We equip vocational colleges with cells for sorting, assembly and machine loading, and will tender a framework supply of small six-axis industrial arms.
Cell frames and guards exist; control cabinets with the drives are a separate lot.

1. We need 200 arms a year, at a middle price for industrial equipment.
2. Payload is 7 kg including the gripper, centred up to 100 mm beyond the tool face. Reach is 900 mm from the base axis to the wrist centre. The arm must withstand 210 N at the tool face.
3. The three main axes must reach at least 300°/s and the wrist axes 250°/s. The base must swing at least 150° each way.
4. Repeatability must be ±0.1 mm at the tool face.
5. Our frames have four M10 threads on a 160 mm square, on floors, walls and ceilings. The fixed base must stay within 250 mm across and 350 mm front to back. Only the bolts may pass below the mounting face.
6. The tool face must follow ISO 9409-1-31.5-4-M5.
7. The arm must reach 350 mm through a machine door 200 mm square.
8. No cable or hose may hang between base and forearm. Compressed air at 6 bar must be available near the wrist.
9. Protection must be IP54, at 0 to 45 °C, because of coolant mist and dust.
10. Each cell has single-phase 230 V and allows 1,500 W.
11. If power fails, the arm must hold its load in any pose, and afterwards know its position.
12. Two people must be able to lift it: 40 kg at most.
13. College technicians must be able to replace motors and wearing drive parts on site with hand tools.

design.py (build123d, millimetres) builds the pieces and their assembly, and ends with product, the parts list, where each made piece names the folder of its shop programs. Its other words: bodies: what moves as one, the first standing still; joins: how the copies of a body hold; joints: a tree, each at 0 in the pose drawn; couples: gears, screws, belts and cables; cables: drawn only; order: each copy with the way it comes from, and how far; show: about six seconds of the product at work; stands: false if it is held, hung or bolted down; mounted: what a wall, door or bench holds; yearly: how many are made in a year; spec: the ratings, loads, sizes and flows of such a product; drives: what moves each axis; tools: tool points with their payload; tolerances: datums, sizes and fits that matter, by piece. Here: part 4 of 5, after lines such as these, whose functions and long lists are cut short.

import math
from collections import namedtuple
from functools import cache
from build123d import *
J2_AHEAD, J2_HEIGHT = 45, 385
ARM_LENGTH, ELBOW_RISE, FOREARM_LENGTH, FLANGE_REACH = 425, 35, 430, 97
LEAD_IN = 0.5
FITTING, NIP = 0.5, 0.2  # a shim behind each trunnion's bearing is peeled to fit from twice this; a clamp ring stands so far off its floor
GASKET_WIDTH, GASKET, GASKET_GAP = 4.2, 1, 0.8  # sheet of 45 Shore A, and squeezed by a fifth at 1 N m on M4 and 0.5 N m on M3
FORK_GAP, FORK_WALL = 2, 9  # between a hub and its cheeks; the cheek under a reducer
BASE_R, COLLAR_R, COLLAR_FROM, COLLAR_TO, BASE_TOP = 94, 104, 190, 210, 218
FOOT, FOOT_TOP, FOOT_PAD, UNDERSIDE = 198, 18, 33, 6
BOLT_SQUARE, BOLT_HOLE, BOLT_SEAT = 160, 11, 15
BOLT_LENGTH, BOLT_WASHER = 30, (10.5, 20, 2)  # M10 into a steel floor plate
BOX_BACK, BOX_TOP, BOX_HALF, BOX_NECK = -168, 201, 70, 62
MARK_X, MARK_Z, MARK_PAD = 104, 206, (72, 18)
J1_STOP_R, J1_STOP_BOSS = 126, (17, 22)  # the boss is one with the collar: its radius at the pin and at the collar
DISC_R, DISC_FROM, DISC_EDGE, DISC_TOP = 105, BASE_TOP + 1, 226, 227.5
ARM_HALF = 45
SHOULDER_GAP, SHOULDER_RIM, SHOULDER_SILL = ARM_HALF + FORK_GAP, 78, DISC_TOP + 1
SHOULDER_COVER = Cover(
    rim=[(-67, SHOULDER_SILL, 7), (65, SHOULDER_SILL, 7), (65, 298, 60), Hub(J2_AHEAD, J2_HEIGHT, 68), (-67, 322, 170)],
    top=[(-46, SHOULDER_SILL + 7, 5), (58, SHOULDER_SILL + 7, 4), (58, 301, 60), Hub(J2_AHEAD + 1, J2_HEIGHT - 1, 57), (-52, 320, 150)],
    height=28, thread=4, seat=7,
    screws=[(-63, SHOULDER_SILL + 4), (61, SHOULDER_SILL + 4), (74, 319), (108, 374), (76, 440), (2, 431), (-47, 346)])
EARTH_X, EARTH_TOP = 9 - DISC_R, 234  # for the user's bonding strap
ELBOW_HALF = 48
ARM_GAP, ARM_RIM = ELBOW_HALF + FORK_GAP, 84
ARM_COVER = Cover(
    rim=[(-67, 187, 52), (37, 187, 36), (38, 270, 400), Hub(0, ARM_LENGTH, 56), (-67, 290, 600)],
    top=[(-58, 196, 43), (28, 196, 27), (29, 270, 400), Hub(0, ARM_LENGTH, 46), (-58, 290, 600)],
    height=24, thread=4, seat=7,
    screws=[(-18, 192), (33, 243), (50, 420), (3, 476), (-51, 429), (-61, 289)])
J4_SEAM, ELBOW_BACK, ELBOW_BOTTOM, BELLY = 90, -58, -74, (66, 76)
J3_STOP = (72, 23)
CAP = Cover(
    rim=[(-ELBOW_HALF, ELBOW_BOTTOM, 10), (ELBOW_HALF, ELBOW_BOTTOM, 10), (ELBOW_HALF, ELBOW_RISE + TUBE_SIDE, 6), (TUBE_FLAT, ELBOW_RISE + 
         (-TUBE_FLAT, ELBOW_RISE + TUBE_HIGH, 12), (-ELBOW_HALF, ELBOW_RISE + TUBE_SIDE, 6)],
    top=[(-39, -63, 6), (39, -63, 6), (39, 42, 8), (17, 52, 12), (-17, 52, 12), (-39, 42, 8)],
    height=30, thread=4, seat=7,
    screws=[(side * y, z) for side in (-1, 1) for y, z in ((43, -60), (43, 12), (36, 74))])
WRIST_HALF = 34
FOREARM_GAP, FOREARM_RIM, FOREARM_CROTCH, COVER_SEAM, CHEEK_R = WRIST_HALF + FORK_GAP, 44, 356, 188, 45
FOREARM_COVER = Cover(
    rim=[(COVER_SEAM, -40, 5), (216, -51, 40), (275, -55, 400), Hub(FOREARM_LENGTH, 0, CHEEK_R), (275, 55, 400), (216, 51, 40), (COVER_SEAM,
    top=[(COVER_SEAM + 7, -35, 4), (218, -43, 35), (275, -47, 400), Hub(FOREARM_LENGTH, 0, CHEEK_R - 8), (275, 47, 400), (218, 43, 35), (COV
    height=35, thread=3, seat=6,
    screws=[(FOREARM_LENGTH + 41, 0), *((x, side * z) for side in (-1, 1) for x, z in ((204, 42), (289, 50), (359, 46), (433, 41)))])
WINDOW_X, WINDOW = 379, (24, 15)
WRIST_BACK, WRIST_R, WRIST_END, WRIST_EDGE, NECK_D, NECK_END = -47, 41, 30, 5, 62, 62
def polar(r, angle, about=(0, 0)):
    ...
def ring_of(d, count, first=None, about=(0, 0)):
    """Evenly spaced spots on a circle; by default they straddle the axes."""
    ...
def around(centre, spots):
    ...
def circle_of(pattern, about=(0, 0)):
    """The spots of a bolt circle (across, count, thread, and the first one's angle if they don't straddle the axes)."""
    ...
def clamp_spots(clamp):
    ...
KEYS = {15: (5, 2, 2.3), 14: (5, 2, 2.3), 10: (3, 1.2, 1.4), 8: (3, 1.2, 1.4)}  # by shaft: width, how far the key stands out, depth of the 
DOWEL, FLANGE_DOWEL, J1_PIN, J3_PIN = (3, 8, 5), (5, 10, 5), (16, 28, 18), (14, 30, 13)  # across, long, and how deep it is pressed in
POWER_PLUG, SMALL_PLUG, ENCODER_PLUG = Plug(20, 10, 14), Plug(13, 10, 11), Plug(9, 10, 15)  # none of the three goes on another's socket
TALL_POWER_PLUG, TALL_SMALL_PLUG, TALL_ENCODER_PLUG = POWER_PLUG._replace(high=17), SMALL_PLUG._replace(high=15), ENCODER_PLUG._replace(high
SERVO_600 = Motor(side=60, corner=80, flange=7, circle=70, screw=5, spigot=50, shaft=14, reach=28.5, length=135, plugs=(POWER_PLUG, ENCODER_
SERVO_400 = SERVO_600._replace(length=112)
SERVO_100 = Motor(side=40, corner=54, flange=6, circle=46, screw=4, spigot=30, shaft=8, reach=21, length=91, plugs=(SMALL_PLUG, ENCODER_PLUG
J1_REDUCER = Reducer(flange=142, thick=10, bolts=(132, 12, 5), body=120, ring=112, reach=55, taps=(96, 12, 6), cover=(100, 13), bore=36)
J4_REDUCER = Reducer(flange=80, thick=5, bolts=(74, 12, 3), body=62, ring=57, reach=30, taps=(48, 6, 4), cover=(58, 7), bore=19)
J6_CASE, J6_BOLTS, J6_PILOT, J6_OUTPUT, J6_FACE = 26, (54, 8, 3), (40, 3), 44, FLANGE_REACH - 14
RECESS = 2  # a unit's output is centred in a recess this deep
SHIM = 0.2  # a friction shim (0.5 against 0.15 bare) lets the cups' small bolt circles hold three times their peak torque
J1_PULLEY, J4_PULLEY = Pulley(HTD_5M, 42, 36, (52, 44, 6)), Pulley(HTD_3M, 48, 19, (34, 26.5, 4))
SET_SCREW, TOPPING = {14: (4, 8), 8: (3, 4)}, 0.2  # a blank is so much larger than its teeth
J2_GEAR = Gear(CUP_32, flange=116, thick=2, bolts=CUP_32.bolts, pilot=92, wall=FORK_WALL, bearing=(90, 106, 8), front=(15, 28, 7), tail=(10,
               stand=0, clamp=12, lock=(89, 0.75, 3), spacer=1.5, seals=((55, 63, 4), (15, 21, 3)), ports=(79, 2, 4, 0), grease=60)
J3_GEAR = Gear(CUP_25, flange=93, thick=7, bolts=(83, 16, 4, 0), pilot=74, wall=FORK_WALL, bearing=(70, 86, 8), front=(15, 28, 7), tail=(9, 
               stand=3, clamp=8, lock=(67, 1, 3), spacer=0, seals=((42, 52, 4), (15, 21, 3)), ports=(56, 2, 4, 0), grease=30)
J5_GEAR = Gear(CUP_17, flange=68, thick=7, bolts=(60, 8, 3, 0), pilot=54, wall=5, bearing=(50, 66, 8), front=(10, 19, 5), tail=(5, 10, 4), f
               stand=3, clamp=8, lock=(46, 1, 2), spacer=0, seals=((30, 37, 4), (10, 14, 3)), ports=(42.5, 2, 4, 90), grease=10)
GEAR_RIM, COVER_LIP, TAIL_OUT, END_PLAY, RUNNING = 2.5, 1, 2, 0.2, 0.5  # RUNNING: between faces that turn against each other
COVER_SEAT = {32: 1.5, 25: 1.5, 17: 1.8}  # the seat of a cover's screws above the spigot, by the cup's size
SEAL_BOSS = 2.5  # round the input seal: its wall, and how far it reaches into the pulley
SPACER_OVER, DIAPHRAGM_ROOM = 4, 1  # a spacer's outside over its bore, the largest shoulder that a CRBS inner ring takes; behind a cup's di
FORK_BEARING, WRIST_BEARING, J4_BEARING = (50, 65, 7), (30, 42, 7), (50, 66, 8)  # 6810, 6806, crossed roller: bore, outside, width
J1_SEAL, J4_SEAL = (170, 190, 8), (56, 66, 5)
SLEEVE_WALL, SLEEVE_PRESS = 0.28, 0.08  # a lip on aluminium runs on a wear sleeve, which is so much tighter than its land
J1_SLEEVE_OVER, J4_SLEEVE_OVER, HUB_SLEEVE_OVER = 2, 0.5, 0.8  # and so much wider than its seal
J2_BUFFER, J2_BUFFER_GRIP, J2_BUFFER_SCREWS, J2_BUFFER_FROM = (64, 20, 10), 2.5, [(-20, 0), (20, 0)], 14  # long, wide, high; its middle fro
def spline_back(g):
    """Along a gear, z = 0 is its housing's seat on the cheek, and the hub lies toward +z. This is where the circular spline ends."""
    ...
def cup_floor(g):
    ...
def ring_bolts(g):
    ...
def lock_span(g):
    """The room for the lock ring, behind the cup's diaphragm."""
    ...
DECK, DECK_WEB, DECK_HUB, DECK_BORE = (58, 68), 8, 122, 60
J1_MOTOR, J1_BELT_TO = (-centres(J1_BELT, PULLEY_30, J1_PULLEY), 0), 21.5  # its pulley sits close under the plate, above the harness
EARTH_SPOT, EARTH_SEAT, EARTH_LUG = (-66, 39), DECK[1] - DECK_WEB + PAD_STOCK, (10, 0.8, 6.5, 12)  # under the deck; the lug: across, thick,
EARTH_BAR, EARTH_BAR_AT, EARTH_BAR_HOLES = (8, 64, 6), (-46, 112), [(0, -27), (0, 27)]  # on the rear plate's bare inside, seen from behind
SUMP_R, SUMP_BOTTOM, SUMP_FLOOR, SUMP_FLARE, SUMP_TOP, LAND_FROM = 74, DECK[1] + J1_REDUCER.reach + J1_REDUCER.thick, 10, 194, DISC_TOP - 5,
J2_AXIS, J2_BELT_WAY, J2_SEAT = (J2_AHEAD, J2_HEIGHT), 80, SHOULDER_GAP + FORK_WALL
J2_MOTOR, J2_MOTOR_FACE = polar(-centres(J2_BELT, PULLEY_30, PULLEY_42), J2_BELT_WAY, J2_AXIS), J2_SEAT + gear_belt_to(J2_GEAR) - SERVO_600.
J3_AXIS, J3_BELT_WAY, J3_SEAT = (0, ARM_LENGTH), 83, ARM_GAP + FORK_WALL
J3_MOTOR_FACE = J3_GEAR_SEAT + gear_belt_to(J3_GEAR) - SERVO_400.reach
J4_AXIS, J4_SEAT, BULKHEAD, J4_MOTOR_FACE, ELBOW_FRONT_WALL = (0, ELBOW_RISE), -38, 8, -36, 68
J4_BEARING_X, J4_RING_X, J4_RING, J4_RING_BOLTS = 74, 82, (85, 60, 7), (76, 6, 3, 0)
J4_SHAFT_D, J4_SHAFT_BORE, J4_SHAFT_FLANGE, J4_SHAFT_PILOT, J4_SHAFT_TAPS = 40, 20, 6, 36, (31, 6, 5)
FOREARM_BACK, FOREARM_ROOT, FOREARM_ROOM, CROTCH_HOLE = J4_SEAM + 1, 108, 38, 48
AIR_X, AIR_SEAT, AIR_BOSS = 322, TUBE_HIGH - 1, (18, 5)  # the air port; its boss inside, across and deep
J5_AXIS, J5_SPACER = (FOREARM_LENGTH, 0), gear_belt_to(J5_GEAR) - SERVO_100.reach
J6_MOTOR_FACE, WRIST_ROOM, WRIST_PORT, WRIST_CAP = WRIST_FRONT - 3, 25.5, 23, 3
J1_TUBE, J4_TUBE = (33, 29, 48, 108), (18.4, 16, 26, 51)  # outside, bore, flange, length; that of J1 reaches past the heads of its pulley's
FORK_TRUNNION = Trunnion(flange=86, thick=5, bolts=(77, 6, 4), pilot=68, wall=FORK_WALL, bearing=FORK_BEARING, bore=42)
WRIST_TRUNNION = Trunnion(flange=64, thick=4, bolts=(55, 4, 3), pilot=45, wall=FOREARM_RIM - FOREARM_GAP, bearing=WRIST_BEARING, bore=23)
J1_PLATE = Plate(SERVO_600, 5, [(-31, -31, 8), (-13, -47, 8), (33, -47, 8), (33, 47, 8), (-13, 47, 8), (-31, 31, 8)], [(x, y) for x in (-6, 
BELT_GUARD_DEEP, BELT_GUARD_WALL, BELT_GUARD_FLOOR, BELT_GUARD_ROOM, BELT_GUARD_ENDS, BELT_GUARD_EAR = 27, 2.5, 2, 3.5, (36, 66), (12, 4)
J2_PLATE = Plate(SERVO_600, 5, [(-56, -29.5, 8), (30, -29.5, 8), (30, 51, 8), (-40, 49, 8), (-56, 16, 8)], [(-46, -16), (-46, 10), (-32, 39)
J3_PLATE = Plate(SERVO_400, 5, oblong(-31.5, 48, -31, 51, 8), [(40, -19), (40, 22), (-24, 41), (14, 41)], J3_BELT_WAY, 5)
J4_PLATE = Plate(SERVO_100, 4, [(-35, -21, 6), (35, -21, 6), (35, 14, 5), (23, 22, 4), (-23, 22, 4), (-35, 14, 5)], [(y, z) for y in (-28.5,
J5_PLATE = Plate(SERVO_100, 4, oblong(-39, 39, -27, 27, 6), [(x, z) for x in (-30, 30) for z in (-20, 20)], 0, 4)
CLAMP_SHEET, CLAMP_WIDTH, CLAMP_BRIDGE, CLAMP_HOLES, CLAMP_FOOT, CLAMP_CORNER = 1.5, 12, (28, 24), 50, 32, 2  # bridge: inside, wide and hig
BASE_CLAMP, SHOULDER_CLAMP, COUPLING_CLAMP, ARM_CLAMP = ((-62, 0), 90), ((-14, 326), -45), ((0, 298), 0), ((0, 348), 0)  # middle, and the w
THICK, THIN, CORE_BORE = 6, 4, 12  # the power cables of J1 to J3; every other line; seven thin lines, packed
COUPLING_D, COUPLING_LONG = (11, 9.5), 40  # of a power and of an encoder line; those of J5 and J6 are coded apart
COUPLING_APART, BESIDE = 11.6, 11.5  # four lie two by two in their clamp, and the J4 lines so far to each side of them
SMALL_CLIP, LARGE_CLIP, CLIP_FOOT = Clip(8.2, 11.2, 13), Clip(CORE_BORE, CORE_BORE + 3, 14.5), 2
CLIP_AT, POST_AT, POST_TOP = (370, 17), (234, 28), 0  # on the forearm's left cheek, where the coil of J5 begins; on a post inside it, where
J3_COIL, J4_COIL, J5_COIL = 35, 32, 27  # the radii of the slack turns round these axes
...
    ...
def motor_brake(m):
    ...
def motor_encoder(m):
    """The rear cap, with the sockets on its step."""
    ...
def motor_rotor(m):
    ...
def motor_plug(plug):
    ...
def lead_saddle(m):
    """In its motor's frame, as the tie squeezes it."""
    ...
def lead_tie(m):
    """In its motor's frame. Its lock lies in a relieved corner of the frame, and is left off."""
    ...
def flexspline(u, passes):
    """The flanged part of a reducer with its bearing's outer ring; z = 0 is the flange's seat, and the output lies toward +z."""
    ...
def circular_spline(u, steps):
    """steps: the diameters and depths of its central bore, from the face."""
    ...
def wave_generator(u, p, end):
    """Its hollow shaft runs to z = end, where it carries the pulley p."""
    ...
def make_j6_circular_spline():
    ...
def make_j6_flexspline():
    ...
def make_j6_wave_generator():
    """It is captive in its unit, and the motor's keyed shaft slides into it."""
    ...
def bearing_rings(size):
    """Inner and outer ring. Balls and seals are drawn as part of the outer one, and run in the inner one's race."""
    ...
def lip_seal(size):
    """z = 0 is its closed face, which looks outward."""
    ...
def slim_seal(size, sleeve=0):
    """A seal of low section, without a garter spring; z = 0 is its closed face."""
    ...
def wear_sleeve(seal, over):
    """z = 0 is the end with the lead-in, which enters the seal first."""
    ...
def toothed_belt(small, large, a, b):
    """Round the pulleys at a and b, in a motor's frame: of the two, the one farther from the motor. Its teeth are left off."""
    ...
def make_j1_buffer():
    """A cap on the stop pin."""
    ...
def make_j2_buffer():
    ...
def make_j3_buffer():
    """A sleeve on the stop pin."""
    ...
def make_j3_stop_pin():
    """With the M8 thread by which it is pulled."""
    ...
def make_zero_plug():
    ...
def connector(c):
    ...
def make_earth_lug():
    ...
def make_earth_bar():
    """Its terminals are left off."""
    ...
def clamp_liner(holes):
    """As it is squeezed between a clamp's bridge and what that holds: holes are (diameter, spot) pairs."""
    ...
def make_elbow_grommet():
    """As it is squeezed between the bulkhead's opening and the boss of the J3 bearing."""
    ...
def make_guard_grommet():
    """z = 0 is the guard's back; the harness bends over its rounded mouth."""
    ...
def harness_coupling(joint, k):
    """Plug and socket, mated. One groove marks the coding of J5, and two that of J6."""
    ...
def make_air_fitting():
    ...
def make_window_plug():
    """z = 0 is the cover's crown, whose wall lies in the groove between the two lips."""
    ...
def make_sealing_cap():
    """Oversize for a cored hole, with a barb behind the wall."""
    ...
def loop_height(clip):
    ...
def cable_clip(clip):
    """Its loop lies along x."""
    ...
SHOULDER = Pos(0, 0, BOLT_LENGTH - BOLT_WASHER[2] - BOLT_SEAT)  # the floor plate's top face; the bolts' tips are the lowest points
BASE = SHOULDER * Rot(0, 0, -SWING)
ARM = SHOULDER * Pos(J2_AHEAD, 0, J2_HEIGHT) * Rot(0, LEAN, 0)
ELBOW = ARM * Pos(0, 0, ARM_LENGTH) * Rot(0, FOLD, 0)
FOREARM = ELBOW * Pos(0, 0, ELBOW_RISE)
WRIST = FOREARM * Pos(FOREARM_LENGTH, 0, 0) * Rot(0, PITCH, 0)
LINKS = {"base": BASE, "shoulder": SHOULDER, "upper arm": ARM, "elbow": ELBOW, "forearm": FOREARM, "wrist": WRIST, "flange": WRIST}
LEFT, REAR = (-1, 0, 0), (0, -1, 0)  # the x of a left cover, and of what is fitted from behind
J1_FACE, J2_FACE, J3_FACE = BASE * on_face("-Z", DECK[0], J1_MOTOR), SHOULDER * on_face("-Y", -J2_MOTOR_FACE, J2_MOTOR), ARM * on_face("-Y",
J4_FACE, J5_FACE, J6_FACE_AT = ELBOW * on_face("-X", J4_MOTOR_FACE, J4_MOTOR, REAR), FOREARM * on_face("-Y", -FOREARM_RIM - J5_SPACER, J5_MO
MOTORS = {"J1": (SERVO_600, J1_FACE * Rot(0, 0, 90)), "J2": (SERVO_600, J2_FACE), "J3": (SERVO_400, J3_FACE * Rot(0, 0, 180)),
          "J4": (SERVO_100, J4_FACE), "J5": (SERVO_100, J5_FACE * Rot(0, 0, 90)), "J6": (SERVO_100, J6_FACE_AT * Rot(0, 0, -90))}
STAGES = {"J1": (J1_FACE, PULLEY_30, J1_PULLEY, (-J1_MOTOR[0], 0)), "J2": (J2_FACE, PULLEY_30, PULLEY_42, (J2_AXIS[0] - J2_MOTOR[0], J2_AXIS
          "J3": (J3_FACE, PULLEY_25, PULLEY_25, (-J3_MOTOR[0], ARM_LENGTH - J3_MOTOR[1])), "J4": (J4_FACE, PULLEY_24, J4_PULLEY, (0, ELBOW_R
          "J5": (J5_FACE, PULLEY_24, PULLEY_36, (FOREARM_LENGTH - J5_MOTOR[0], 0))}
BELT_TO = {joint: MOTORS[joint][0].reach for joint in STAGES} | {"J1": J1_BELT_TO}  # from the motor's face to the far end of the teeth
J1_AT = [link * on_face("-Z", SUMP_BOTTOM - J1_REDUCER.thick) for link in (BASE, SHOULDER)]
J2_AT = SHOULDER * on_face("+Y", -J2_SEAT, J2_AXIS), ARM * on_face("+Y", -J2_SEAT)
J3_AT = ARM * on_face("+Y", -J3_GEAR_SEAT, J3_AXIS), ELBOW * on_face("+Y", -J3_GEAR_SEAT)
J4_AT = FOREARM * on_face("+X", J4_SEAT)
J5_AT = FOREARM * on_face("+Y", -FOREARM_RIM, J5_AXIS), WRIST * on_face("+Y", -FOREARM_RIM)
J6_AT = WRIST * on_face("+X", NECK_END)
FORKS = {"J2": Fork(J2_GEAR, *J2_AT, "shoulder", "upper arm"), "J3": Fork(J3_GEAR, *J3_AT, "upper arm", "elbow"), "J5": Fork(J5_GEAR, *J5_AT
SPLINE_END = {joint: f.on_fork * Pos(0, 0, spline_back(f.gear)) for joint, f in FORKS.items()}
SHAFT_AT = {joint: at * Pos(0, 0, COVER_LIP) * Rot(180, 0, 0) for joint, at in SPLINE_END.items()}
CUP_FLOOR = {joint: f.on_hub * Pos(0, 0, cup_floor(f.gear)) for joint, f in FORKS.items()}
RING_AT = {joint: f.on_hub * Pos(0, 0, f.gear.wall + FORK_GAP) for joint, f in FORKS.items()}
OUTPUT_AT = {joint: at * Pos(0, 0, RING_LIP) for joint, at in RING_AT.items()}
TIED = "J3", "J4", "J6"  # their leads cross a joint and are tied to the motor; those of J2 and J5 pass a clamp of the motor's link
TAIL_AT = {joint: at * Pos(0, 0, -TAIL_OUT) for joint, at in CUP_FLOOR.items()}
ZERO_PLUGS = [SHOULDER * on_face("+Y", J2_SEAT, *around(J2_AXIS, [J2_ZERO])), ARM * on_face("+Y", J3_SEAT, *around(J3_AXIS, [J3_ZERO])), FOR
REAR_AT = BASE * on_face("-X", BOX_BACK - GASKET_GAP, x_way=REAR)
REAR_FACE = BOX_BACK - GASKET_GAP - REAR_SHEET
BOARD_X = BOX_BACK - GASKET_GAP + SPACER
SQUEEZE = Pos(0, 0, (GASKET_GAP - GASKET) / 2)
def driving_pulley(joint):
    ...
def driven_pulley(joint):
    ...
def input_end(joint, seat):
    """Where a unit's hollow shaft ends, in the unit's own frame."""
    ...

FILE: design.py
def belts_of(joint):
    """Two, with the same gap between them as beside them."""
    face, small, large, spot = STAGES[joint]
    belt, step = toothed_belt(small, large, (0, 0), spot), (small.belt.face + small.belt.width) / 3
    return [face * Pos(0, 0, BELT_TO[joint] - k * step) * belt for k in (0, 1)]


def set_screw_at(pulley_at, p):
    return pulley_at * on_face("+X", p.bore / 2 + KEYS[p.bore][1] + SET_SCREW[p.bore][1], set_screw_spot(p))


def clamp_at(way, at, clamp):
    x, y = polar(1, clamp[1])
    return on_face(way, at, clamp[0], point(way, 0, (x, y)))


CLAMPS = {"Base": BASE * clamp_at("+Z", UNDERSIDE, BASE_CLAMP), "Shoulder": SHOULDER * clamp_at("+Y", J2_SEAT, SHOULDER_CLAMP),
          "Arm": ARM * clamp_at("+Y", J3_SEAT, ARM_CLAMP), "Coupling": ARM * clamp_at("+Y", J3_SEAT, COUPLING_CLAMP)}


def keys_of(joint):
    g = FORKS[joint].gear
    return [SHAFT_AT[joint] * on_face("+X", x, (0, z), (0, 0, 1)) * parallel_key(KEYS[g.pulley.bore][0]) for x, z in key_seats(g)]


def input_seal_of(joint):
    g = FORKS[joint].gear
    return SPLINE_END[joint] * Pos(0, 0, -g.front[2] - SEAL_BOSS) * slim_seal(g.seals[1])


def output_seal_of(joint):
    g = FORKS[joint].gear
    return FORKS[joint].on_fork * on_face("-Z", lock_span(g)[1]) * slim_seal(g.seals[0], SLEEVE_WALL)


def hub_sleeve_of(joint):
    return CUP_FLOOR[joint] * Pos(0, 0, LEAD_IN) * wear_sleeve(FORKS[joint].gear.seals[0], HUB_SLEEVE_OVER)


def plug_at(joint, k):
    m, at = MOTORS[joint]
    return at * plug_seats(m)[k]


def coupling_of(joint, k):
    return ARM * Pos(*spread((joint, k))) * Pos(0, ARM_Y, COUPLING_Z) * harness_coupling(joint, k)


Screws = namedtuple("Screws", "standard thread length body places washer", defaults=[False])


def screws(thread, length, link, way, at, spots, standard="ISO4762", washer=False):
    return Screws(standard, thread, length, link, [LINKS[link] * on_face(way, at, spot) for spot in spots], washer)


def cover_screws(cover, length, link, way, rim):
    return screws(cover.thread, length, link, way, math.copysign(abs(rim) + GASKET_GAP + cover.seat, WAYS[way]["XYZ".index(way[1])]), rim_spots(cover))


def motor_screws(joint, length, link):
    m, at = MOTORS[joint]
    return Screws("ISO4762", m.screw, length, link, [at * on_face("-Z", -m.flange, spot) for spot in ring_of(m.circle, 4)])


def pulley_screws(joint, length):
    return Screws("ISO4762", 3, length, f"{joint} input", [driven_pulley(joint) * on_face("-Z", 0, spot) for spot in ring_of(*STAGES[joint][2].hub[1:])])


def gear_screws(joint, pattern, length, z, on_hub=False):
    """They are all driven from the belt's side; z is where their heads bear."""
    f = FORKS[joint]
    return Screws("ISO4762", pattern[2], length, f.hub if on_hub else f.fork, [(f.on_hub if on_hub else f.on_fork) * on_face("-Z", z, spot) for spot in circle_of(pattern)])


# Every screw is set with medium-strength thread lock, which also seals the threads that go through a wall.
SCREWS = {
    "Floor bolt": screws(10, BOLT_LENGTH, "base", "+Z", BOLT_SEAT + BOLT_WASHER[2], FLOOR_BOLTS),
    "J1 flange screw": screws(5, 20, "shoulder", "-Z", SUMP_BOTTOM - J1_REDUCER.thick, circle_of(J1_REDUCER.bolts)),
    "J1 deck screw": screws(6, 18, "base", "-Z", DECK[0], circle_of(J1_REDUCER.taps)),
    "J1 pulley screw": pulley_screws("J1", 20),
    "J1 motor screw": motor_screws("J1", 12, "base"),
    "J1 plate screw": screws(5, 16, "base", "-Z", DECK[0] - J1_PLATE.thick, J1_PLATE_SPOTS, "ISO4017", washer=True),  # a spanner reaches them through the rear opening
    "Belt guard screw": screws(4, 8, "base", "-Z", DECK[0] - J1_PLATE.thick - BELT_GUARD_EAR[1], around(J1_MOTOR, J1_PLATE.taps)),
    "Earth bar screw": screws(4, 10, "base", "+X", BOX_BACK - GASKET_GAP + EARTH_BAR[2], [(-u, z) for u, z in around(EARTH_BAR_AT, EARTH_BAR_HOLES)]),
    "Earth lug screw": screws(5, 8, "base", "-Z", EARTH_SEAT - EARTH_LUG[1], [EARTH_SPOT]),
    "Bottom plate screw": screws(4, 8, "base", "-Z", UNDERSIDE - BOTTOM_SHEET, BOTTOM_SCREWS, "ISO7380"),
    "Rear plate screw": screws(4, 12, "base", "-X", REAR_FACE, REAR_SCREWS, "ISO7380"),
    "Connector screw": screws(3, 8, "base", "-X", REAR_FACE - CONNECTOR_FLANGE, [(-u, z) for u, z in CONNECTOR_SPOTS]),
    "Board screw": screws(3, 8, "base", "+X", BOARD_X + BOARD[2], BOARD_SPOTS),
    "Zero plate screw": screws(3, 6, "base", "+X", MARK_X + MARK_PLATE[2], MARK_SCREWS, "ISO7380"),
    "Earth screw": screws(5, 6, "shoulder", "+Z", EARTH_TOP, [(EARTH_X, 0)], "ISO7380"),
    "J2 trunnion screw": screws(4, 12, "shoulder", "+Y", J2_SEAT + FORK_TRUNNION.thick, circle_of(FORK_TRUNNION.bolts, J2_AXIS)),
    "J2 buffer screw": Screws("ISO7380", 4, 10, "shoulder", [SHOULDER * seat * Pos(*spot, J2_BUFFER_GRIP) for seat in J2_BUFFER_SEATS.values() for spot in J2_BUFFER_SCREWS]),
    "J2 motor screw": motor_screws("J2", 12, "shoulder"),
    "J2 plate screw": screws(5, 14, "shoulder", "-Y", -J2_MOTOR_FACE - J2_PLATE.thick, J2_PLATE_SPOTS, washer=True),
    "Shoulder clamp screw": screws(4, 8, "shoulder", "+Y", J2_SEAT + CLAMP_SHEET, clamp_spots(SHOULDER_CLAMP)),
    "Shoulder cover screw, right": cover_screws(SHOULDER_COVER, 16, "shoulder", "-Y", SHOULDER_RIM),
    "Shoulder cover screw, left": cover_screws(SHOULDER_COVER, 16, "shoulder", "+Y", SHOULDER_RIM),
    "J3 trunnion screw": screws(4, 12, "upper arm", "+Y", J3_SEAT + FORK_TRUNNION.thick, circle_of(FORK_TRUNNION.bolts, J3_AXIS)),
    "J3 motor screw": motor_screws("J3", 12, "upper arm"),
    "J3 plate screw": screws(5, 14, "upper arm", "-Y", -J3_MOTOR_FACE - J3_PLATE.thick, J3_PLATE_SPOTS, washer=True),
    "Arm clamp screw": screws(4, 8, "upper arm", "+Y", J3_SEAT + CLAMP_SHEET, clamp_spots(ARM_CLAMP) + clamp_spots(COUPLING_CLAMP)),
    "Arm cover screw, right": cover_screws(ARM_COVER, 16, "upper arm", "-Y", ARM_RIM),
    "Arm cover screw, left": cover_screws(ARM_COVER, 16, "upper arm", "+Y", ARM_RIM),
    "J4 flange screw": screws(3, 12, "elbow", "-X", J4_SEAT - J4_REDUCER.thick, circle_of(J4_REDUCER.bolts, J4_AXIS)),
    "J4 output screw": screws(4, 12, "forearm", "+X", J4_OUTPUT + J4_SHAFT_FLANGE, circle_of(J4_REDUCER.taps)),
    "J4 ring screw": screws(3, 8, "elbow", "+X", J4_RING_X + J4_RING[2] - RING_SINK, circle_of(J4_RING_BOLTS, J4_AXIS)),
    "J4 pulley screw": pulley_screws("J4", 16),
    "J4 motor screw": motor_screws("J4", 10, "elbow"),
    "J4 plate screw": screws(4, 12, "elbow", "-X", J4_MOTOR_FACE - J4_PLATE.thick, J4_PLATE_SPOTS, washer=True),
    "Guard screw": screws(4, 35, "elbow", "-X", GUARD_BACK, GUARD_SPOTS, "ISO7380"),

    "Guard clip screw": screws(4, 6, "elbow", "-X", GUARD_BACK - CLIP_FOOT, [GUARD_CLIP]),
    "Elbow cap screw": cover_screws(CAP, 16, "elbow", "-X", ELBOW_BACK),
    "Forearm root screw": screws(5, 40, "forearm", "+X", FOREARM_ROOT, circle_of(J4_SHAFT_TAPS)),
    "J5 trunnion screw": screws(3, 10, "forearm", "+Y", FOREARM_RIM + WRIST_TRUNNION.thick, circle_of(WRIST_TRUNNION.bolts, J5_AXIS)),
    "J5 motor screw": motor_screws("J5", 10, "forearm"),
    "J5 plate screw": screws(4, 20, "forearm", "-Y", -FOREARM_RIM - J5_SPACER - J5_PLATE.thick, J5_PLATE_SPOTS, washer=True),
    "Clip screw": screws(4, 8, "forearm", "+Y", FOREARM_RIM + CLIP_FOOT, [CLIP_AT]),
    "Post clip screw": screws(4, 8, "forearm", "+Y", POST_TOP + CLIP_FOOT, [POST_AT]),
    "Forearm cover screw, right": cover_screws(FOREARM_COVER, 12, "forearm", "-Y", FOREARM_RIM),
    "Forearm cover screw, left": cover_screws(FOREARM_COVER, 12, "forearm", "+Y", FOREARM_RIM),
    "J6 motor screw": motor_screws("J6", 12, "wrist"),
    "J6 case screw": screws(3, 35, "wrist", "+X", NECK_END + J6_CASE, circle_of(J6_BOLTS)),
    "Tool flange screw": screws(3, 16, "flange", "+X", FLANGE_REACH - FLANGE_SINK, FLANGE_SCREWS),
    "Wrist cap screw": screws(3, 8, "wrist", "-X", WRIST_BACK - GASKET_GAP - WRIST_CAP, WRIST_CAP_SCREWS, "ISO7380")}
for (joint, (g, *_)), (spline, boss, housing) in zip(FORKS.items(), ((25, 20, 0), (16, 16, 12), (12, 12, 8))):  # their lengths
    SCREWS[f"{joint} spline screw"] = gear_screws(joint, g.cup.bolts, spline, spline_back(g) - COVER_SEAT[g.cup.size])
    SCREWS[f"{joint} cup screw"] = gear_screws(joint, g.cup.taps, boss, cup_floor(g) - SHIM - g.cup.boss[2], on_hub=True)
    SCREWS[f"{joint} ring screw"] = gear_screws(joint, ring_bolts(g), 8, g.wall + FORK_GAP, on_hub=True)._replace(standard="ISO10642")
    SCREWS[f"{joint} grease plug"] = gear_screws(joint, g.ports, 4, spline_back(g) - END_PLAY - max(g.front[2] - 1.2, 4.2))._replace(standard="ISO4026")
    if housing:
        SCREWS[f"{joint} housing screw"] = gear_screws(joint, g.bolts, housing, housing_seat(g))
for joint, (_, small, large, _) in STAGES.items():
    SCREWS[f"{joint} motor set screw"] = Screws("ISO4026", *SET_SCREW[small.bore], f"{joint} rotor", [set_screw_at(driving_pulley(joint), small)])
    if not large.hub:
        SCREWS[f"{joint} input set screw"] = Screws("ISO4026", *SET_SCREW[large.bore], f"{joint} input", [set_screw_at(driven_pulley(joint), large)])


def fitted(name):
    s = SCREWS[name]
    return [place * (washer_screw if s.washer else screw)(*s[:3]) for place in s.places]


# ---------------------------------------------------------------- the harness's way
Bend = namedtuple("Bend", "link at r")
CLAMP_MIDDLE = CLAMP_BRIDGE[1] / 2
CLAMP_Z, SHOULDER_Y, ARM_Y, COUPLING_Z = UNDERSIDE + CLAMP_MIDDLE, J2_SEAT + CLAMP_MIDDLE, J3_SEAT + CLAMP_MIDDLE, COUPLING_CLAMP[0][1]
LOOP_X, POST_LOOP = GUARD_BACK - loop_height(LARGE_CLIP), (POST_TOP + loop_height(LARGE_CLIP), POST_AT[1] - LARGE_CLIP.off)


def spot_of(link, *xyz):
    return [round(v, 3) for v in (LINKS[link] * Pos(*xyz)).position]


def bend(link, x, y, z, r=0):
    return Bend(link, Vector(spot_of(link, x, y, z)), r)


def toward_j2(distance, y):
    x, z = polar(-distance, 90 + SHOULDER_CLAMP[1], J2_AXIS)
    return bend("shoulder", x, y, z, 27)


def coil(link, axis, half, corners):
    """Slack about an axis along y. corners: in halves of a square's side from the axis, then y and the bend's radius."""
    return [bend(link, axis[0] + u * half, y, axis[1] + w * half, r) for u, w, y, r in corners]


# The trunk, from the couplings in the upper arm down to the base, and up to the post in the forearm. It is gripped on both sides of each joint,
# and has a metre between the grips for each 360 degrees from the middle of the range: a bow in the sump, and a coil about J3, J4 and J5
SUMP_BOW = [bend("shoulder", *at, 27) for at in ((-45, 25, 225), (40, 42, 211), (61, -26, 195), (0, 0, 173))]
DOWN = [bend("upper arm", 0, ARM_Y, COUPLING_Z - 42), bend("upper arm", 0, ARM_Y, 205, 22), bend("upper arm", 0, 12, 205, 22), bend("upper arm", -12, 15, 110, 27), bend("upper arm", 0, 15, 0, 27),
        bend("shoulder", J2_AHEAD, 85, J2_HEIGHT, 27), toward_j2(42, 85), toward_j2(68, SHOULDER_Y), toward_j2(110, SHOULDER_Y), bend("shoulder", -33, SHOULDER_Y, 268, 27),
        *SUMP_BOW, bend("base", 0, 0, CLAMP_Z, 22), bend("base", -72, 0, CLAMP_Z)]
TO_J3 = [bend("upper arm", 0, ARM_Y, COUPLING_Z + 41), bend("upper arm", 0, ARM_Y, 364, 18),
         *coil("upper arm", J3_AXIS, J3_COIL, [(1, -0.9, 85, 27), (1, 1, 85, 27), (-1, 1, 85, 27), (-1, -1, 85, 17), (0, -1, 85, 17), (0, 0, 85, 17)])]
UP = [*TO_J3, bend("elbow", 0, 26, 0, 17), bend("elbow", -22, *LOOP_FROM, 17), bend("elbow", LOOP_X, *LOOP_FROM, 17), bend("elbow", LOOP_X, 0, ELBOW_RISE, 17),
      *(bend("forearm", x, u * J4_COIL, w * J4_COIL, r) for x, u, w, r in ((126, 0, 0, 17), (140, -0.1, -1, 17), (146, 1, -1, 17), (156, 1, 1, 28), (166, -1, 1, 28), (176, -1, -1, 22), (190, 0.3, -1, 17))),
      bend("forearm", 212, *POST_LOOP, 17), bend("forearm", POST_AT[0] + 6, *POST_LOOP)]
CLIP_LOOP = FOREARM_RIM + loop_height(SMALL_CLIP), CLIP_AT[1] + SMALL_CLIP.off
TO_J5 = [bend("forearm", 275, 53, 27), bend("forearm", 330, 53, 27, 15), bend("forearm", CLIP_AT[0] - 14, *CLIP_LOOP, 15), bend("forearm", CLIP_AT[0] + 12, *CLIP_LOOP, 15),
         *coil("forearm", J5_AXIS, J5_COIL, [(-0.9, 1, 55, 15), (1, 1, 55, 26), (1, -1, 57, 26), (-1, -1, 60, 26), (-1, 1, 63, 26), (1, 1, 66, 15), (1, -0.12, 66, 15), (-0.05, -0.12, 66, 13), (-0.05, -0.12, 48, 0)])]
# Each line's diameter, and its place in the bundle as seen along the upper arm: seven thin ones packed, and those of J2 and J3 in the hollows between them
Line = namedtuple("Line", "d r angle")
PACKED = THIN + 0.05
LINES = {("air", 0): Line(THIN, 0, 0), ("J4", 0): Line(THIN, PACKED, 0), ("J4", 1): Line(THIN, PACKED, 180),
         ("J5", 0): Line(THIN, PACKED, 60), ("J5", 1): Line(THIN, PACKED, 120), ("J6", 0): Line(THIN, PACKED, 300), ("J6", 1): Line(THIN, PACKED, 240),
         ("J3", 0): Line(THICK, 8.1, 330), ("J3", 1): Line(THIN, 7, 210), ("J2", 0): Line(THICK, 8.1, 150), ("J2", 1): Line(THIN, 7, 270)}
COUPLED = [name for name in LINES if name[0] in ("J5", "J6")]
JOINS_AT = {"J3": 3, "J2": 7}  # the bend on the way down at which these join


def strand(trunk, line):
    """One line's bends along a trunk."""
    return beside(trunk, bend("upper arm", *polar(line.r, line.angle), 0).at - ARM.position)


def beside(trunk, shift):
    out = [trunk[0]._replace(at=trunk[0].at + shift)]
    for before, here, after in zip(trunk, trunk[1:], trunk[2:]):
        a, b = (here.at - before.at).normalized(), (after.at - here.at).normalized()
        mitre = shift - a * (shift.dot(a + b) / a.dot(a + b))
        out.append(Bend(here.link, here.at + mitre, here.r - shift.dot((b - a * a.dot(b)).normalized())))
        shift = mitre - b * mitre.dot(b)
    return out + [trunk[-1]._replace(at=trunk[-1].at + shift)]


def spread(name):
    """Where a line lies in the couplings' clamp, from its middle."""
    x, y = polar(LINES[name].r, LINES[name].angle)
    if name in COUPLED:
        return math.copysign(COUPLING_APART / 2, x), math.copysign(COUPLING_APART / 2, y)
    return x * BESIDE / PACKED, 0


def liner_of(clamp):
    """Its hollow fits the lines that pass this clamp."""
    if clamp == "Coupling":
        return clamp_liner([(COUPLING_D[name[1]] - 0.2 if name in COUPLED else THIN, *around((0, CLAMP_MIDDLE), [spread(name)])) for name in LINES if name[0] not in JOINS_AT])
    holes = [(CORE_BORE, (0, CLAMP_MIDDLE))]
    for (joint, _), line in LINES.items():
        if joint in JOINS_AT and clamp != "Arm":
            x, _, z = (CLAMPS[clamp].inverse() * Pos(strand(DOWN, line)[-1 if clamp == "Base" else 8].at)).position
            holes.append((line.d, (round(x, 1), round(z, 1))))
    return clamp_liner(holes)


if __name__ == "__main__":
    pulley_24, pulley_25, pulley_30, trunnion, clamp, air_fitting = make_pulley_24(), make_pulley_25(), make_pulley_30(), make_fork_trunnion(), make_cable_clamp(), make_air_fitting()
    shoulder_gasket, arm_gasket, forearm_gasket, nut = make_shoulder_gasket(), make_arm_gasket(), make_forearm_gasket(), make_lock_nut()
    power_plug, encoder_plug, tall_small_plug, tall_encoder_plug = (motor_plug(plug) for plug in (POWER_PLUG, ENCODER_PLUG, TALL_SMALL_PLUG, TALL_ENCODER_PLUG))
    small_saddle, small_tie = lead_saddle(SERVO_100), lead_tie(SERVO_100)
    fork_bearing, wrist_bearing, j4_bearing = bearing_rings(FORK_BEARING), bearing_rings(WRIST_BEARING), bearing_rings(J4_BEARING)
    washer, spacer, plate_spacer, guard_spacer = ring(*BOLT_WASHER), ring(3.2, 6, SPACER), ring(4.3, 10, J5_SPACER), ring(4.3, 8, GUARD_SPACER)
    fork_shim, wrist_shim = (ring(size[0] + 0.1, size[0] + 4, FITTING) for size in (FORK_BEARING, WRIST_BEARING))
    stud, pin, j2_buffer, large_clip, zero_plug = post(4, (0, 0), 0, 10), dowel(DOWEL), make_j2_buffer(), cable_clip(LARGE_CLIP), make_zero_plug()
    assembly = Compound(children=[
        BASE * make_base(),  # Base-1
        BASE * on_face("-Z", UNDERSIDE) * make_bottom_plate(),  # Bottom plate-1
        BASE * on_face("-X", BOX_BACK, x_way=REAR) * SQUEEZE * make_rear_gasket(),  # Rear gasket-1
        REAR_AT * make_rear_plate(),  # Rear plate-1
        REAR_AT * Pos(*CONNECTORS[0].at, REAR_SHEET) * connector(CONNECTORS[0]),  # Power connector-1
        REAR_AT * Pos(*CONNECTORS[1].at, REAR_SHEET) * connector(CONNECTORS[1]),  # Encoder connector-1
        REAR_AT * Pos(*AIR_INLET, REAR_SHEET) * air_fitting,  # Air fitting-1
        *[BASE * on_face("+X", BOARD_X - SPACER, spot) * spacer for spot in BOARD_SPOTS],  # Board spacer
        BASE * on_face("+X", BOARD_X, (0, BOARD_Z)) * make_battery_board(),  # Battery board-1
        BASE * on_face("+X", MARK_X, (0, MARK_Z)) * make_zero_plate(),  # Zero plate-1
        CLAMPS["Base"] * clamp,  # Cable clamp-1
        CLAMPS["Base"] * liner_of("Base"),  # Base liner-1
        *[BASE * on_face("+Z", UNDERSIDE - BOTTOM_SHEET, spot) * stud for spot in clamp_spots(BASE_CLAMP)],  # Clamp stud
        BASE * on_face("-Z", EARTH_SEAT, EARTH_SPOT, (0, 1, 0)) * make_earth_lug(),  # Earth lug-1
        REAR_AT * on_face("-Z", 0, EARTH_BAR_AT) * make_earth_bar(),  # Earth bar-1
        *[BASE * on_face("+Z", UNDERSIDE + CLAMP_SHEET, spot) * nut for spot in clamp_spots(BASE_CLAMP)],  # Clamp nut
        *[BASE * on_face("+Z", BOLT_SEAT, spot) * washer for spot in FLOOR_BOLTS],  # Floor washer
        BASE * on_face("+Z", BASE_TOP - J1_PIN[2], (-J1_STOP_R, 0)) * dowel(J1_PIN),  # J1 stop pin-1
        BASE * on_face("+Z", BASE_TOP, (-J1_STOP_R, 0)) * make_j1_buffer(),  # J1 buffer-1
        BASE * on_face("-Z", BASE_TOP) * lip_seal(J1_SEAL),  # J1 lip seal-1
        J1_AT[0] * circular_spline(J1_REDUCER, [(J1_PULLEY.hub[0] + 0.2, 0)]),  # J1 circular spline-1
        J1_AT[1] * flexspline(J1_REDUCER, J1_TUBE[0]),  # J1 flexspline-1
        J1_AT[0] * wave_generator(J1_REDUCER, J1_PULLEY, input_end("J1", J1_AT[0])),  # J1 wave generator-1
        SHOULDER * on_face("-Z", SUMP_BOTTOM + 5) * make_j1_cable_tube(),  # J1 cable tube-1
        J1_FACE * make_j1_motor_plate(),  # J1 motor plate-1
        driven_pulley("J1") * make_j1_pulley(),  # J1 pulley-1
        BASE * on_face("+Z", DECK[0] - J1_PLATE.thick, J1_MOTOR) * make_j1_belt_guard(),  # J1 belt guard-1

        SHOULDER * make_shoulder(),  # Shoulder-1
        SHOULDER * on_face("+Z", DISC_FROM - J1_SEAL[2] - J1_SLEEVE_OVER) * wear_sleeve(J1_SEAL, J1_SLEEVE_OVER),  # J1 wear sleeve-1
        *[SHOULDER * seat * j2_buffer for seat in J2_BUFFER_SEATS.values()],  # J2 buffer
        SHOULDER * on_face("-Y", -SHOULDER_RIM) * SQUEEZE * shoulder_gasket,  # Shoulder gasket-1
        SHOULDER * on_face("-Y", SHOULDER_RIM + GASKET_GAP) * SQUEEZE * shoulder_gasket,  # Shoulder gasket-2
        SHOULDER * on_face("-Y", -SHOULDER_RIM - GASKET_GAP) * make_shoulder_cover_right(),  # Shoulder cover right-1
        SHOULDER * on_face("+Y", SHOULDER_RIM + GASKET_GAP, x_way=LEFT) * make_shoulder_cover_left(),  # Shoulder cover left-1
        J2_AT[0] * make_j2_gear_housing(),  # J2 gear housing-1
        OUTPUT_AT["J2"] * bearing_rings(J2_GEAR.bearing)[0],  # J2 output bearing inner ring-1
        OUTPUT_AT["J2"] * bearing_rings(J2_GEAR.bearing)[1],  # J2 output bearing outer ring-1
        OUTPUT_AT["J2"] * Pos(0, 0, -J2_GEAR.spacer) * ring(J2_GEAR.bearing[0] + 0.1, J2_GEAR.bearing[0] + SPACER_OVER, J2_GEAR.spacer),  # J2 spacer ring-1
        RING_AT["J2"] * make_j2_clamp_ring(),  # J2 clamp ring-1
        J2_AT[0] * make_j2_lock_ring(),  # J2 lock ring-1
        output_seal_of("J2"),  # J2 output seal-1
        hub_sleeve_of("J2"),  # J2 wear sleeve-1
        J2_AT[0] * cup_circular_spline(J2_GEAR),  # J2 circular spline-1
        J2_AT[1] * cup_flexspline(J2_GEAR),  # J2 flexspline-1
        CUP_FLOOR["J2"] * Pos(0, 0, -SHIM) * friction_shim(J2_GEAR),  # J2 friction shim-1
        SHAFT_AT["J2"] * cup_wave_generator(J2_GEAR),  # J2 wave generator-1
        SHAFT_AT["J2"] * make_j2_input_shaft(),  # J2 input shaft-1
        *keys_of("J2"),  # J2 key
        SHAFT_AT["J2"] * bearing_rings(J2_GEAR.front)[0],  # J2 front bearing inner ring-1
        SHAFT_AT["J2"] * bearing_rings(J2_GEAR.front)[1],  # J2 front bearing outer ring-1
        TAIL_AT["J2"] * bearing_rings(J2_GEAR.tail)[0],  # J2 tail bearing inner ring-1
        TAIL_AT["J2"] * bearing_rings(J2_GEAR.tail)[1],  # J2 tail bearing outer ring-1
        SPLINE_END["J2"] * make_j2_gear_cover(),  # J2 gear cover-1
        input_seal_of("J2"),  # J2 input seal-1
        J2_FACE * make_j2_motor_plate(),  # J2 motor plate-1
        driven_pulley("J2") * make_pulley_42(),  # Pulley 42-1
        SHOULDER * on_face("-Y", J2_SEAT, J2_AXIS) * trunnion,  # Fork trunnion-1
        CLAMPS["Shoulder"] * clamp,  # Cable clamp-2
        CLAMPS["Shoulder"] * liner_of("Shoulder"),  # Shoulder liner-1

        ARM * make_upper_arm(),  # Upper arm-1
        ARM * on_face("-Y", ARM_HALF) * fork_bearing[0],  # J2 bearing inner ring-1
        ARM * on_face("-Y", ARM_HALF) * fork_bearing[1],  # J2 bearing outer ring-1
        ARM * on_face("+Y", ARM_HALF) * fork_shim,  # Fork shim-1
        ARM * on_face("-Y", -ARM_RIM) * SQUEEZE * arm_gasket,  # Arm gasket-1
        ARM * on_face("-Y", ARM_RIM + GASKET_GAP) * SQUEEZE * arm_gasket,  # Arm gasket-2
        ARM * on_face("-Y", -ARM_RIM - GASKET_GAP) * make_arm_cover_right(),  # Arm cover right-1
        ARM * on_face("+Y", ARM_RIM + GASKET_GAP, x_way=LEFT) * make_arm_cover_left(),  # Arm cover left-1
        J3_AT[0] * make_j3_gear_housing(),  # J3 gear housing-1
        OUTPUT_AT["J3"] * bearing_rings(J3_GEAR.bearing)[0],  # J3 output bearing inner ring-1
        OUTPUT_AT["J3"] * bearing_rings(J3_GEAR.bearing)[1],  # J3 output bearing outer ring-1
        RING_AT["J3"] * make_j3_clamp_ring(),  # J3 clamp ring-1
        J3_AT[0] * make_j3_lock_ring(),  # J3 lock ring-1
        output_seal_of("J3"),  # J3 output seal-1
        hub_sleeve_of("J3"),  # J3 wear sleeve-1
        J3_AT[0] * cup_circular_spline(J3_GEAR),  # J3 circular spline-1
        J3_AT[1] * cup_flexspline(J3_GEAR),  # J3 flexspline-1
        CUP_FLOOR["J3"] * Pos(0, 0, -SHIM) * friction_shim(J3_GEAR),  # J3 friction shim-1
        SHAFT_AT["J3"] * cup_wave_generator(J3_GEAR),  # J3 wave generator-1
        SHAFT_AT["J3"] * make_j3_input_shaft(),  # J3 input shaft-1
        *keys_of("J3"),  # J3 key
        SHAFT_AT["J3"] * bearing_rings(J3_GEAR.front)[0],  # J3 front bearing inner ring-1
        SHAFT_AT["J3"] * bearing_rings(J3_GEAR.front)[1],  # J3 front bearing outer ring-1
        TAIL_AT["J3"] * bearing_rings(J3_GEAR.tail)[0],  # J3 tail bearing inner ring-1
        TAIL_AT["J3"] * bearing_rings(J3_GEAR.tail)[1],  # J3 tail bearing outer ring-1
        SPLINE_END["J3"] * make_j3_gear_cover(),  # J3 gear cover-1
        input_seal_of("J3"),  # J3 input seal-1
        J3_FACE * make_j3_motor_plate(),  # J3 motor plate-1
        ARM * on_face("-Y", J3_SEAT, J3_AXIS) * trunnion,  # Fork trunnion-2
        CLAMPS["Arm"] * clamp,  # Cable clamp-3
        CLAMPS["Arm"] * liner_of("Arm"),  # Arm liner-1
        CLAMPS["Coupling"] * clamp,  # Cable clamp-4
        CLAMPS["Coupling"] * liner_of("Coupling"),  # Coupling liner-1
        coupling_of("J5", 0),  # J5 power coupling-1
        coupling_of("J5", 1),  # J5 encoder coupling-1
        coupling_of("J6", 0),  # J6 power coupling-1
        coupling_of("J6", 1),  # J6 encoder coupling-1

        ELBOW * make_elbow_housing(),  # Elbow housing-1
        ELBOW * on_face("-Y", ELBOW_HALF) * fork_bearing[0],  # J3 bearing inner ring-1
        ELBOW * on_face("-Y", ELBOW_HALF) * fork_bearing[1],  # J3 bearing outer ring-1
        ELBOW * on_face("+Y", ELBOW_HALF) * fork_shim,  # Fork shim-2
        ELBOW * on_face("-Y", J3_PIN[2] - ELBOW_HALF, J3_STOP) * make_j3_stop_pin(),  # J3 stop pin-1
        ELBOW * on_face("-Y", -ELBOW_HALF, J3_STOP) * make_j3_buffer(),  # J3 buffer-1
        ELBOW * on_face("-X", ELBOW_BACK, x_way=REAR) * SQUEEZE * make_cap_gasket(),  # Cap gasket-1
        ELBOW * on_face("-X", ELBOW_BACK - GASKET_GAP, x_way=REAR) * make_elbow_cap(),  # Elbow cap-1
        ELBOW * make_elbow_grommet(),  # Elbow grommet-1
        *[ELBOW * on_face("-X", J4_SEAT, spot) * guard_spacer for spot in GUARD_SPOTS],  # Guard spacer
        ELBOW * on_face("-X", J4_SEAT - GUARD_SPACER, x_way=REAR) * make_j4_guard(),  # J4 guard-1
        ELBOW * on_face("-X", GUARD_BACK, J4_AXIS) * make_guard_grommet(),  # Guard grommet-1
        ELBOW * on_face("-X", GUARD_BACK, GUARD_CLIP, (0, *polar(1, LOOP_WAY))) * large_clip,  # Trunk clip-1
        J4_AT * flexspline(J4_REDUCER, J4_PULLEY.hub[0]),  # J4 flexspline-1
        J4_AT * circular_spline(J4_REDUCER, [(J4_SHAFT_PILOT, RECESS + 0.3), (J4_TUBE[2], RECESS + 2), (J4_TUBE[0] + 0.1, 0)]),  # J4 circular spline-1
        J4_AT * wave_generator(J4_REDUCER, J4_PULLEY, input_end("J4", J4_AT)),  # J4 wave generator-1
        FOREARM * on_face("-X", J4_OUTPUT - RECESS) * make_j4_cable_tube(),  # J4 cable tube-1
        FOREARM * on_face("+X", J4_OUTPUT) * make_j4_shaft(),  # J4 shaft-1
        FOREARM * on_face("+X", J4_BEARING_X) * j4_bearing[0],  # J4 bearing inner ring-1
        FOREARM * on_face("+X", J4_BEARING_X) * j4_bearing[1],  # J4 bearing outer ring-1
        FOREARM * on_face("+X", J4_RING_X) * make_j4_clamp_ring(),  # J4 clamp ring-1
        FOREARM * on_face("-X", J4_RING_X + J4_RING[2]) * lip_seal(J4_SEAL),  # J4 lip seal-1
        J4_FACE * make_j4_motor_plate(),  # J4 motor plate-1
        driven_pulley("J4") * make_j4_pulley(),  # J4 pulley-1

        FOREARM * make_forearm(),  # Forearm-1

        FOREARM * on_face("+X", J4_RING_X + RUNNING + 2 * LEAD_IN) * wear_sleeve(J4_SEAL, J4_SLEEVE_OVER),  # J4 wear sleeve-1
        FOREARM * on_face("+Y", POST_TOP, POST_AT, LEFT) * large_clip,  # Trunk clip-2
        *[FOREARM * on_face("-Y", -FOREARM_RIM, spot) * plate_spacer for spot in J5_PLATE_SPOTS],  # J5 plate spacer
        FOREARM * on_face("+X", FOREARM_CROTCH) * make_sealing_cap(),  # Sealing cap-1
        FOREARM * on_face("+Z", AIR_SEAT, (AIR_X, 0)) * air_fitting,  # Air fitting-2
        FOREARM * on_face("-Y", -FOREARM_RIM) * SQUEEZE * forearm_gasket,  # Forearm gasket-1
        FOREARM * on_face("-Y", FOREARM_RIM + GASKET_GAP) * SQUEEZE * forearm_gasket,  # Forearm gasket-2
        FOREARM * on_face("-Y", -FOREARM_RIM - GASKET_GAP) * make_forearm_cover_right(),  # Forearm cover right-1
        FOREARM * on_face("+Y", FOREARM_RIM + GASKET_GAP, x_way=LEFT) * make_forearm_cover_left(),  # Forearm cover left-1
        FOREARM * on_face("-Y", -FOREARM_RIM - GASKET_GAP - FOREARM_COVER.height, (WINDOW_X, 0)) * make_window_plug(),  # Window plug-1
        J5_AT[0] * make_j5_gear_housing(),  # J5 gear housing-1
        OUTPUT_AT["J5"] * bearing_rings(J5_GEAR.bearing)[0],  # J5 output bearing inner ring-1
        OUTPUT_AT["J5"] * bearing_rings(J5_GEAR.bearing)[1],  # J5 output bearing outer ring-1
        RING_AT["J5"] * make_j5_clamp_ring(),  # J5 clamp ring-1
        J5_AT[0] * make_j5_lock_ring(),  # J5 lock ring-1
        output_seal_of("J5"),  # J5 output seal-1
        hub_sleeve_of("J5"),  # J5 wear sleeve-1
        J5_AT[0] * cup_circular_spline(J5_GEAR),  # J5 circular spline-1
        J5_AT[1] * cup_flexspline(J5_GEAR),  # J5 flexspline-1
        CUP_FLOOR["J5"] * Pos(0, 0, -SHIM) * friction_shim(J5_GEAR),  # J5 friction shim-1
        SHAFT_AT["J5"] * cup_wave_generator(J5_GEAR),  # J5 wave generator-1
        SHAFT_AT["J5"] * make_j5_input_shaft(),  # J5 input shaft-1
        *keys_of("J5"),  # J5 key
        SHAFT_AT["J5"] * bearing_rings(J5_GEAR.front)[0],  # J5 front bearing inner ring-1
        SHAFT_AT["J5"] * bearing_rings(J5_GEAR.front)[1],  # J5 front bearing outer ring-1
        TAIL_AT["J5"] * bearing_rings(J5_GEAR.tail)[0],  # J5 tail bearing inner ring-1
        TAIL_AT["J5"] * bearing_rings(J5_GEAR.tail)[1],  # J5 tail bearing outer ring-1
        SPLINE_END["J5"] * make_j5_gear_cover(),  # J5 gear cover-1
        input_seal_of("J5"),  # J5 input seal-1
        J5_FACE * make_j5_motor_plate(),  # J5 motor plate-1
        driven_pulley("J5") * make_pulley_36(),  # Pulley 36-1
        FOREARM * on_face("-Y", FOREARM_RIM, J5_AXIS) * make_wrist_trunnion(),  # Wrist trunnion-1
        FOREARM * on_face("+Y", FOREARM_RIM, CLIP_AT) * cable_clip(SMALL_CLIP),  # Cable clip-1

        WRIST * make_wrist_housing(),  # Wrist housing-1
        WRIST * on_face("-Y", WRIST_HALF) * wrist_bearing[0],  # J5 bearing inner ring-1
        WRIST * on_face("-Y", WRIST_HALF) * wrist_bearing[1],  # J5 bearing outer ring-1
        WRIST * on_face("+Y", WRIST_HALF) * wrist_shim,  # Wrist shim-1
        WRIST * on_face("-X", WRIST_BACK) * SQUEEZE * make_wrist_gasket(),  # Wrist gasket-1
        WRIST * on_face("-X", WRIST_BACK - GASKET_GAP) * make_wrist_cap(),  # Wrist cap-1
        J6_AT * make_j6_circular_spline(),  # J6 circular spline-1
        J6_AT * make_j6_flexspline(),  # J6 flexspline-1
        J6_AT * Rot(0, 0, -90) * make_j6_wave_generator(),  # J6 wave generator-1
        WRIST * on_face("+X", J6_FACE) * make_tool_flange(),  # Tool flange-1
        WRIST * on_face("-X", J6_FACE + FLANGE_DOWEL[2], FLANGE_PIN) * diamond_pin(FLANGE_DOWEL),  # Flange dowel-1
        FOREARM * on_face("+X", J4_BEARING_X + RECESS - DOWEL[2], ROOT_PIN) * pin,  # Root dowel-1
        *[at * on_face("-Z", DOWEL[2], (FORKS[joint].gear.cup.pin / 2, 0)) * pin for joint, at in CUP_FLOOR.items()],  # Cup dowel
        *[at * zero_plug for at in ZERO_PLUGS],  # Zero plug

        MOTORS["J1"][1] * motor_stator(SERVO_600),  # J1 stator-1
        MOTORS["J1"][1] * motor_rotor(SERVO_600),  # J1 rotor-1
        MOTORS["J1"][1] * motor_brake(SERVO_600),  # J1 brake-1
        MOTORS["J1"][1] * motor_encoder(SERVO_600),  # J1 encoder-1
        MOTORS["J2"][1] * motor_stator(SERVO_600),  # J2 stator-1
        MOTORS["J2"][1] * motor_rotor(SERVO_600),  # J2 rotor-1
        MOTORS["J2"][1] * motor_brake(SERVO_600),  # J2 brake-1
        MOTORS["J2"][1] * motor_encoder(SERVO_600),  # J2 encoder-1
        MOTORS["J3"][1] * motor_stator(SERVO_400),  # J3 stator-1
        MOTORS["J3"][1] * motor_rotor(SERVO_400),  # J3 rotor-1
        MOTORS["J3"][1] * motor_brake(SERVO_400),  # J3 brake-1
        MOTORS["J3"][1] * motor_encoder(SERVO_400),  # J3 encoder-1
        MOTORS["J4"][1] * motor_stator(SERVO_100),  # J4 stator-1
        MOTORS["J4"][1] * motor_rotor(SERVO_100),  # J4 rotor-1
        MOTORS["J4"][1] * motor_brake(SERVO_100),  # J4 brake-1
        MOTORS["J4"][1] * motor_encoder(SERVO_100),  # J4 encoder-1
        MOTORS["J5"][1] * motor_stator(SERVO_100),  # J5 stator-1
        MOTORS["J5"][1] * motor_rotor(SERVO_100),  # J5 rotor-1
        MOTORS["J5"][1] * motor_brake(SERVO_100),  # J5 brake-1
        MOTORS["J5"][1] * motor_encoder(SERVO_100),  # J5 encoder-1
        MOTORS["J6"][1] * motor_stator(SERVO_100),  # J6 stator-1
        MOTORS["J6"][1] * motor_rotor(SERVO_100),  # J6 rotor-1
        MOTORS["J6"][1] * motor_brake(SERVO_100),  # J6 brake-1
        MOTORS["J6"][1] * motor_encoder(SERVO_100),  # J6 encoder-1
        *[plug_at(joint, 0) * power_plug for joint in ("J1", "J2")],  # Power plug
        plug_at("J3", 0) * motor_plug(TALL_POWER_PLUG),  # Tall power plug-1
        plug_at("J5", 0) * motor_plug(SMALL_PLUG),  # Small power plug-1
        *[plug_at(joint, 0) * tall_small_plug for joint in ("J4", "J6")],  # Tall small power plug
        *[plug_at(joint, 1) * encoder_plug for joint in ("J1", "J2", "J5")],  # Encoder plug
        *[plug_at(joint, 1) * tall_encoder_plug for joint in TIED],  # Tall encoder plug
        *[MOTORS[joint][1] * small_saddle for joint in ("J4", "J6")],  # Small lead saddle
        *[MOTORS[joint][1] * small_tie for joint in ("J4", "J6")],  # Small lead tie
        MOTORS["J3"][1] * lead_saddle(SERVO_400),  # Lead saddle-1
        MOTORS["J3"][1] * lead_tie(SERVO_400),  # Lead tie-1
        *[driving_pulley(joint) * pulley_30 for joint in ("J1", "J2")],  # Pulley 30
        *[at * pulley_25 for at in (driving_pulley("J3"), driven_pulley("J3"))],  # Pulley 25
        *[driving_pulley(joint) * pulley_24 for joint in ("J4", "J5")],  # Pulley 24
        *belts_of("J1"),  # J1 belt
        *belts_of("J2"),  # J2 belt
        *belts_of("J3"),  # J3 belt
        *belts_of("J4"),  # J4 belt
        *belts_of("J5"),  # J5 belt

        *fitted("Floor bolt"),  # Floor bolt
        *fitted("J1 flange screw"),  # J1 flange screw
        *fitted("J1 deck screw"),  # J1 deck screw
        *fitted("J1 pulley screw"),  # J1 pulley screw
        *fitted("J1 motor screw"),  # J1 motor screw
        *fitted("J1 plate screw"),  # J1 plate screw
        *fitted("Belt guard screw"),  # Belt guard screw
        *fitted("Earth bar screw"),  # Earth bar screw
        *fitted("Earth lug screw"),  # Earth lug screw
        *fitted("Bottom plate screw"),  # Bottom plate screw
        *fitted("Rear plate screw"),  # Rear plate screw
        *fitted("Connector screw"),  # Connector screw
        *fitted("Board screw"),  # Board screw
        *fitted("Zero plate screw"),  # Zero plate screw
        *fitted("Earth screw"),  # Earth screw
        *fitted("J2 spline screw"),  # J2 spline screw
        *fitted("J2 cup screw"),  # J2 cup screw
        *fitted("J2 ring screw"),  # J2 ring screw
        *fitted("J2 grease plug"),  # J2 grease plug
        *fitted("J2 trunnion screw"),  # J2 trunnion screw
        *fitted("J2 buffer screw"),  # J2 buffer screw
        *fitted("J2 motor screw"),  # J2 motor screw
        *fitted("J2 plate screw"),  # J2 plate screw
        *fitted("Shoulder clamp screw"),  # Shoulder clamp screw
        *fitted("Shoulder cover screw, right"),  # Shoulder cover screw, right
        *fitted("Shoulder cover screw, left"),  # Shoulder cover screw, left
        *fitted("J3 housing screw"),  # J3 housing screw
        *fitted("J3 spline screw"),  # J3 spline screw
        *fitted("J3 cup screw"),  # J3 cup screw
        *fitted("J3 ring screw"),  # J3 ring screw
        *fitted("J3 grease plug"),  # J3 grease plug
        *fitted("J3 trunnion screw"),  # J3 trunnion screw
        *fitted("J3 motor screw"),  # J3 motor screw
        *fitted("J3 plate screw"),  # J3 plate screw
        *fitted("Arm clamp screw"),  # Arm clamp screw
        *fitted("Arm cover screw, right"),  # Arm cover screw, right
        *fitted("Arm cover screw, left"),  # Arm cover screw, left
        *fitted("J4 flange screw"),  # J4 flange screw
        *fitted("J4 output screw"),  # J4 output screw
        *fitted("J4 ring screw"),  # J4 ring screw
        *fitted("J4 pulley screw"),  # J4 pulley screw
        *fitted("J4 motor screw"),  # J4 motor screw
        *fitted("J4 plate screw"),  # J4 plate screw
        *fitted("Guard screw"),  # Guard screw
        *fitted("Guard clip screw"),  # Guard clip screw
        *fitted("Elbow cap screw"),  # Elbow cap screw
        *fitted("Forearm root screw"),  # Forearm root screw
        *fitted("J5 housing screw"),  # J5 housing screw
        *fitted("J5 spline screw"),  # J5 spline screw
        *fitted("J5 cup screw"),  # J5 cup screw
        *fitted("J5 ring screw"),  # J5 ring screw
        *fitted("J5 grease plug"),  # J5 grease plug
        *fitted("J5 trunnion screw"),  # J5 trunnion screw
        *fitted("J5 motor screw"),  # J5 motor screw
        *fitted("J5 plate screw"),  # J5 plate screw
        *fitted("Clip screw"),  # Clip screw
        *fitted("Post clip screw"),  # Post clip screw
        *fitted("Forearm cover screw, right"),  # Forearm cover screw, right
        *fitted("Forearm cover screw, left"),  # Forearm cover screw, left
        *fitted("J6 motor screw"),  # J6 motor screw
        *fitted("J6 case screw"),  # J6 case screw
        *fitted("Tool flange screw"),  # Tool flange screw
        *fitted("Wrist cap screw"),  # Wrist cap screw
        *fitted("J1 motor set screw"),  # J1 motor set screw
        *fitted("J2 motor set screw"),  # J2 motor set screw
        *fitted("J3 motor set screw"),  # J3 motor set screw
        *fitted("J4 motor set screw"),  # J4 motor set screw
        *fitted("J5 motor set screw"),  # J5 motor set screw
        *fitted("J2 input set screw"),  # J2 input set screw
        *fitted("J3 input set screw"),  # J3 input set screw
        *fitted("J5 input set screw"),  # J5 input set screw
    ])


# ================================================================ the product
def axis_of(place):
    return [round(v, 6) for v in place.z_axis.direction]


def way_of(link, way):
    return axis_of(LINKS[link] * on_face(way, 0))


def every(name, count=None):
    return [f"{name}-{k + 1}" for k in range(count or len(SCREWS[name].places))]


def one(*names):
    return [name if name[-1].isdigit() and "-" in name else f"{name}-1" for name in names]


def made(name, material, finish):
    return {"folder": name.lower().replace(" ", "_"), "material": material, "finish": finish}
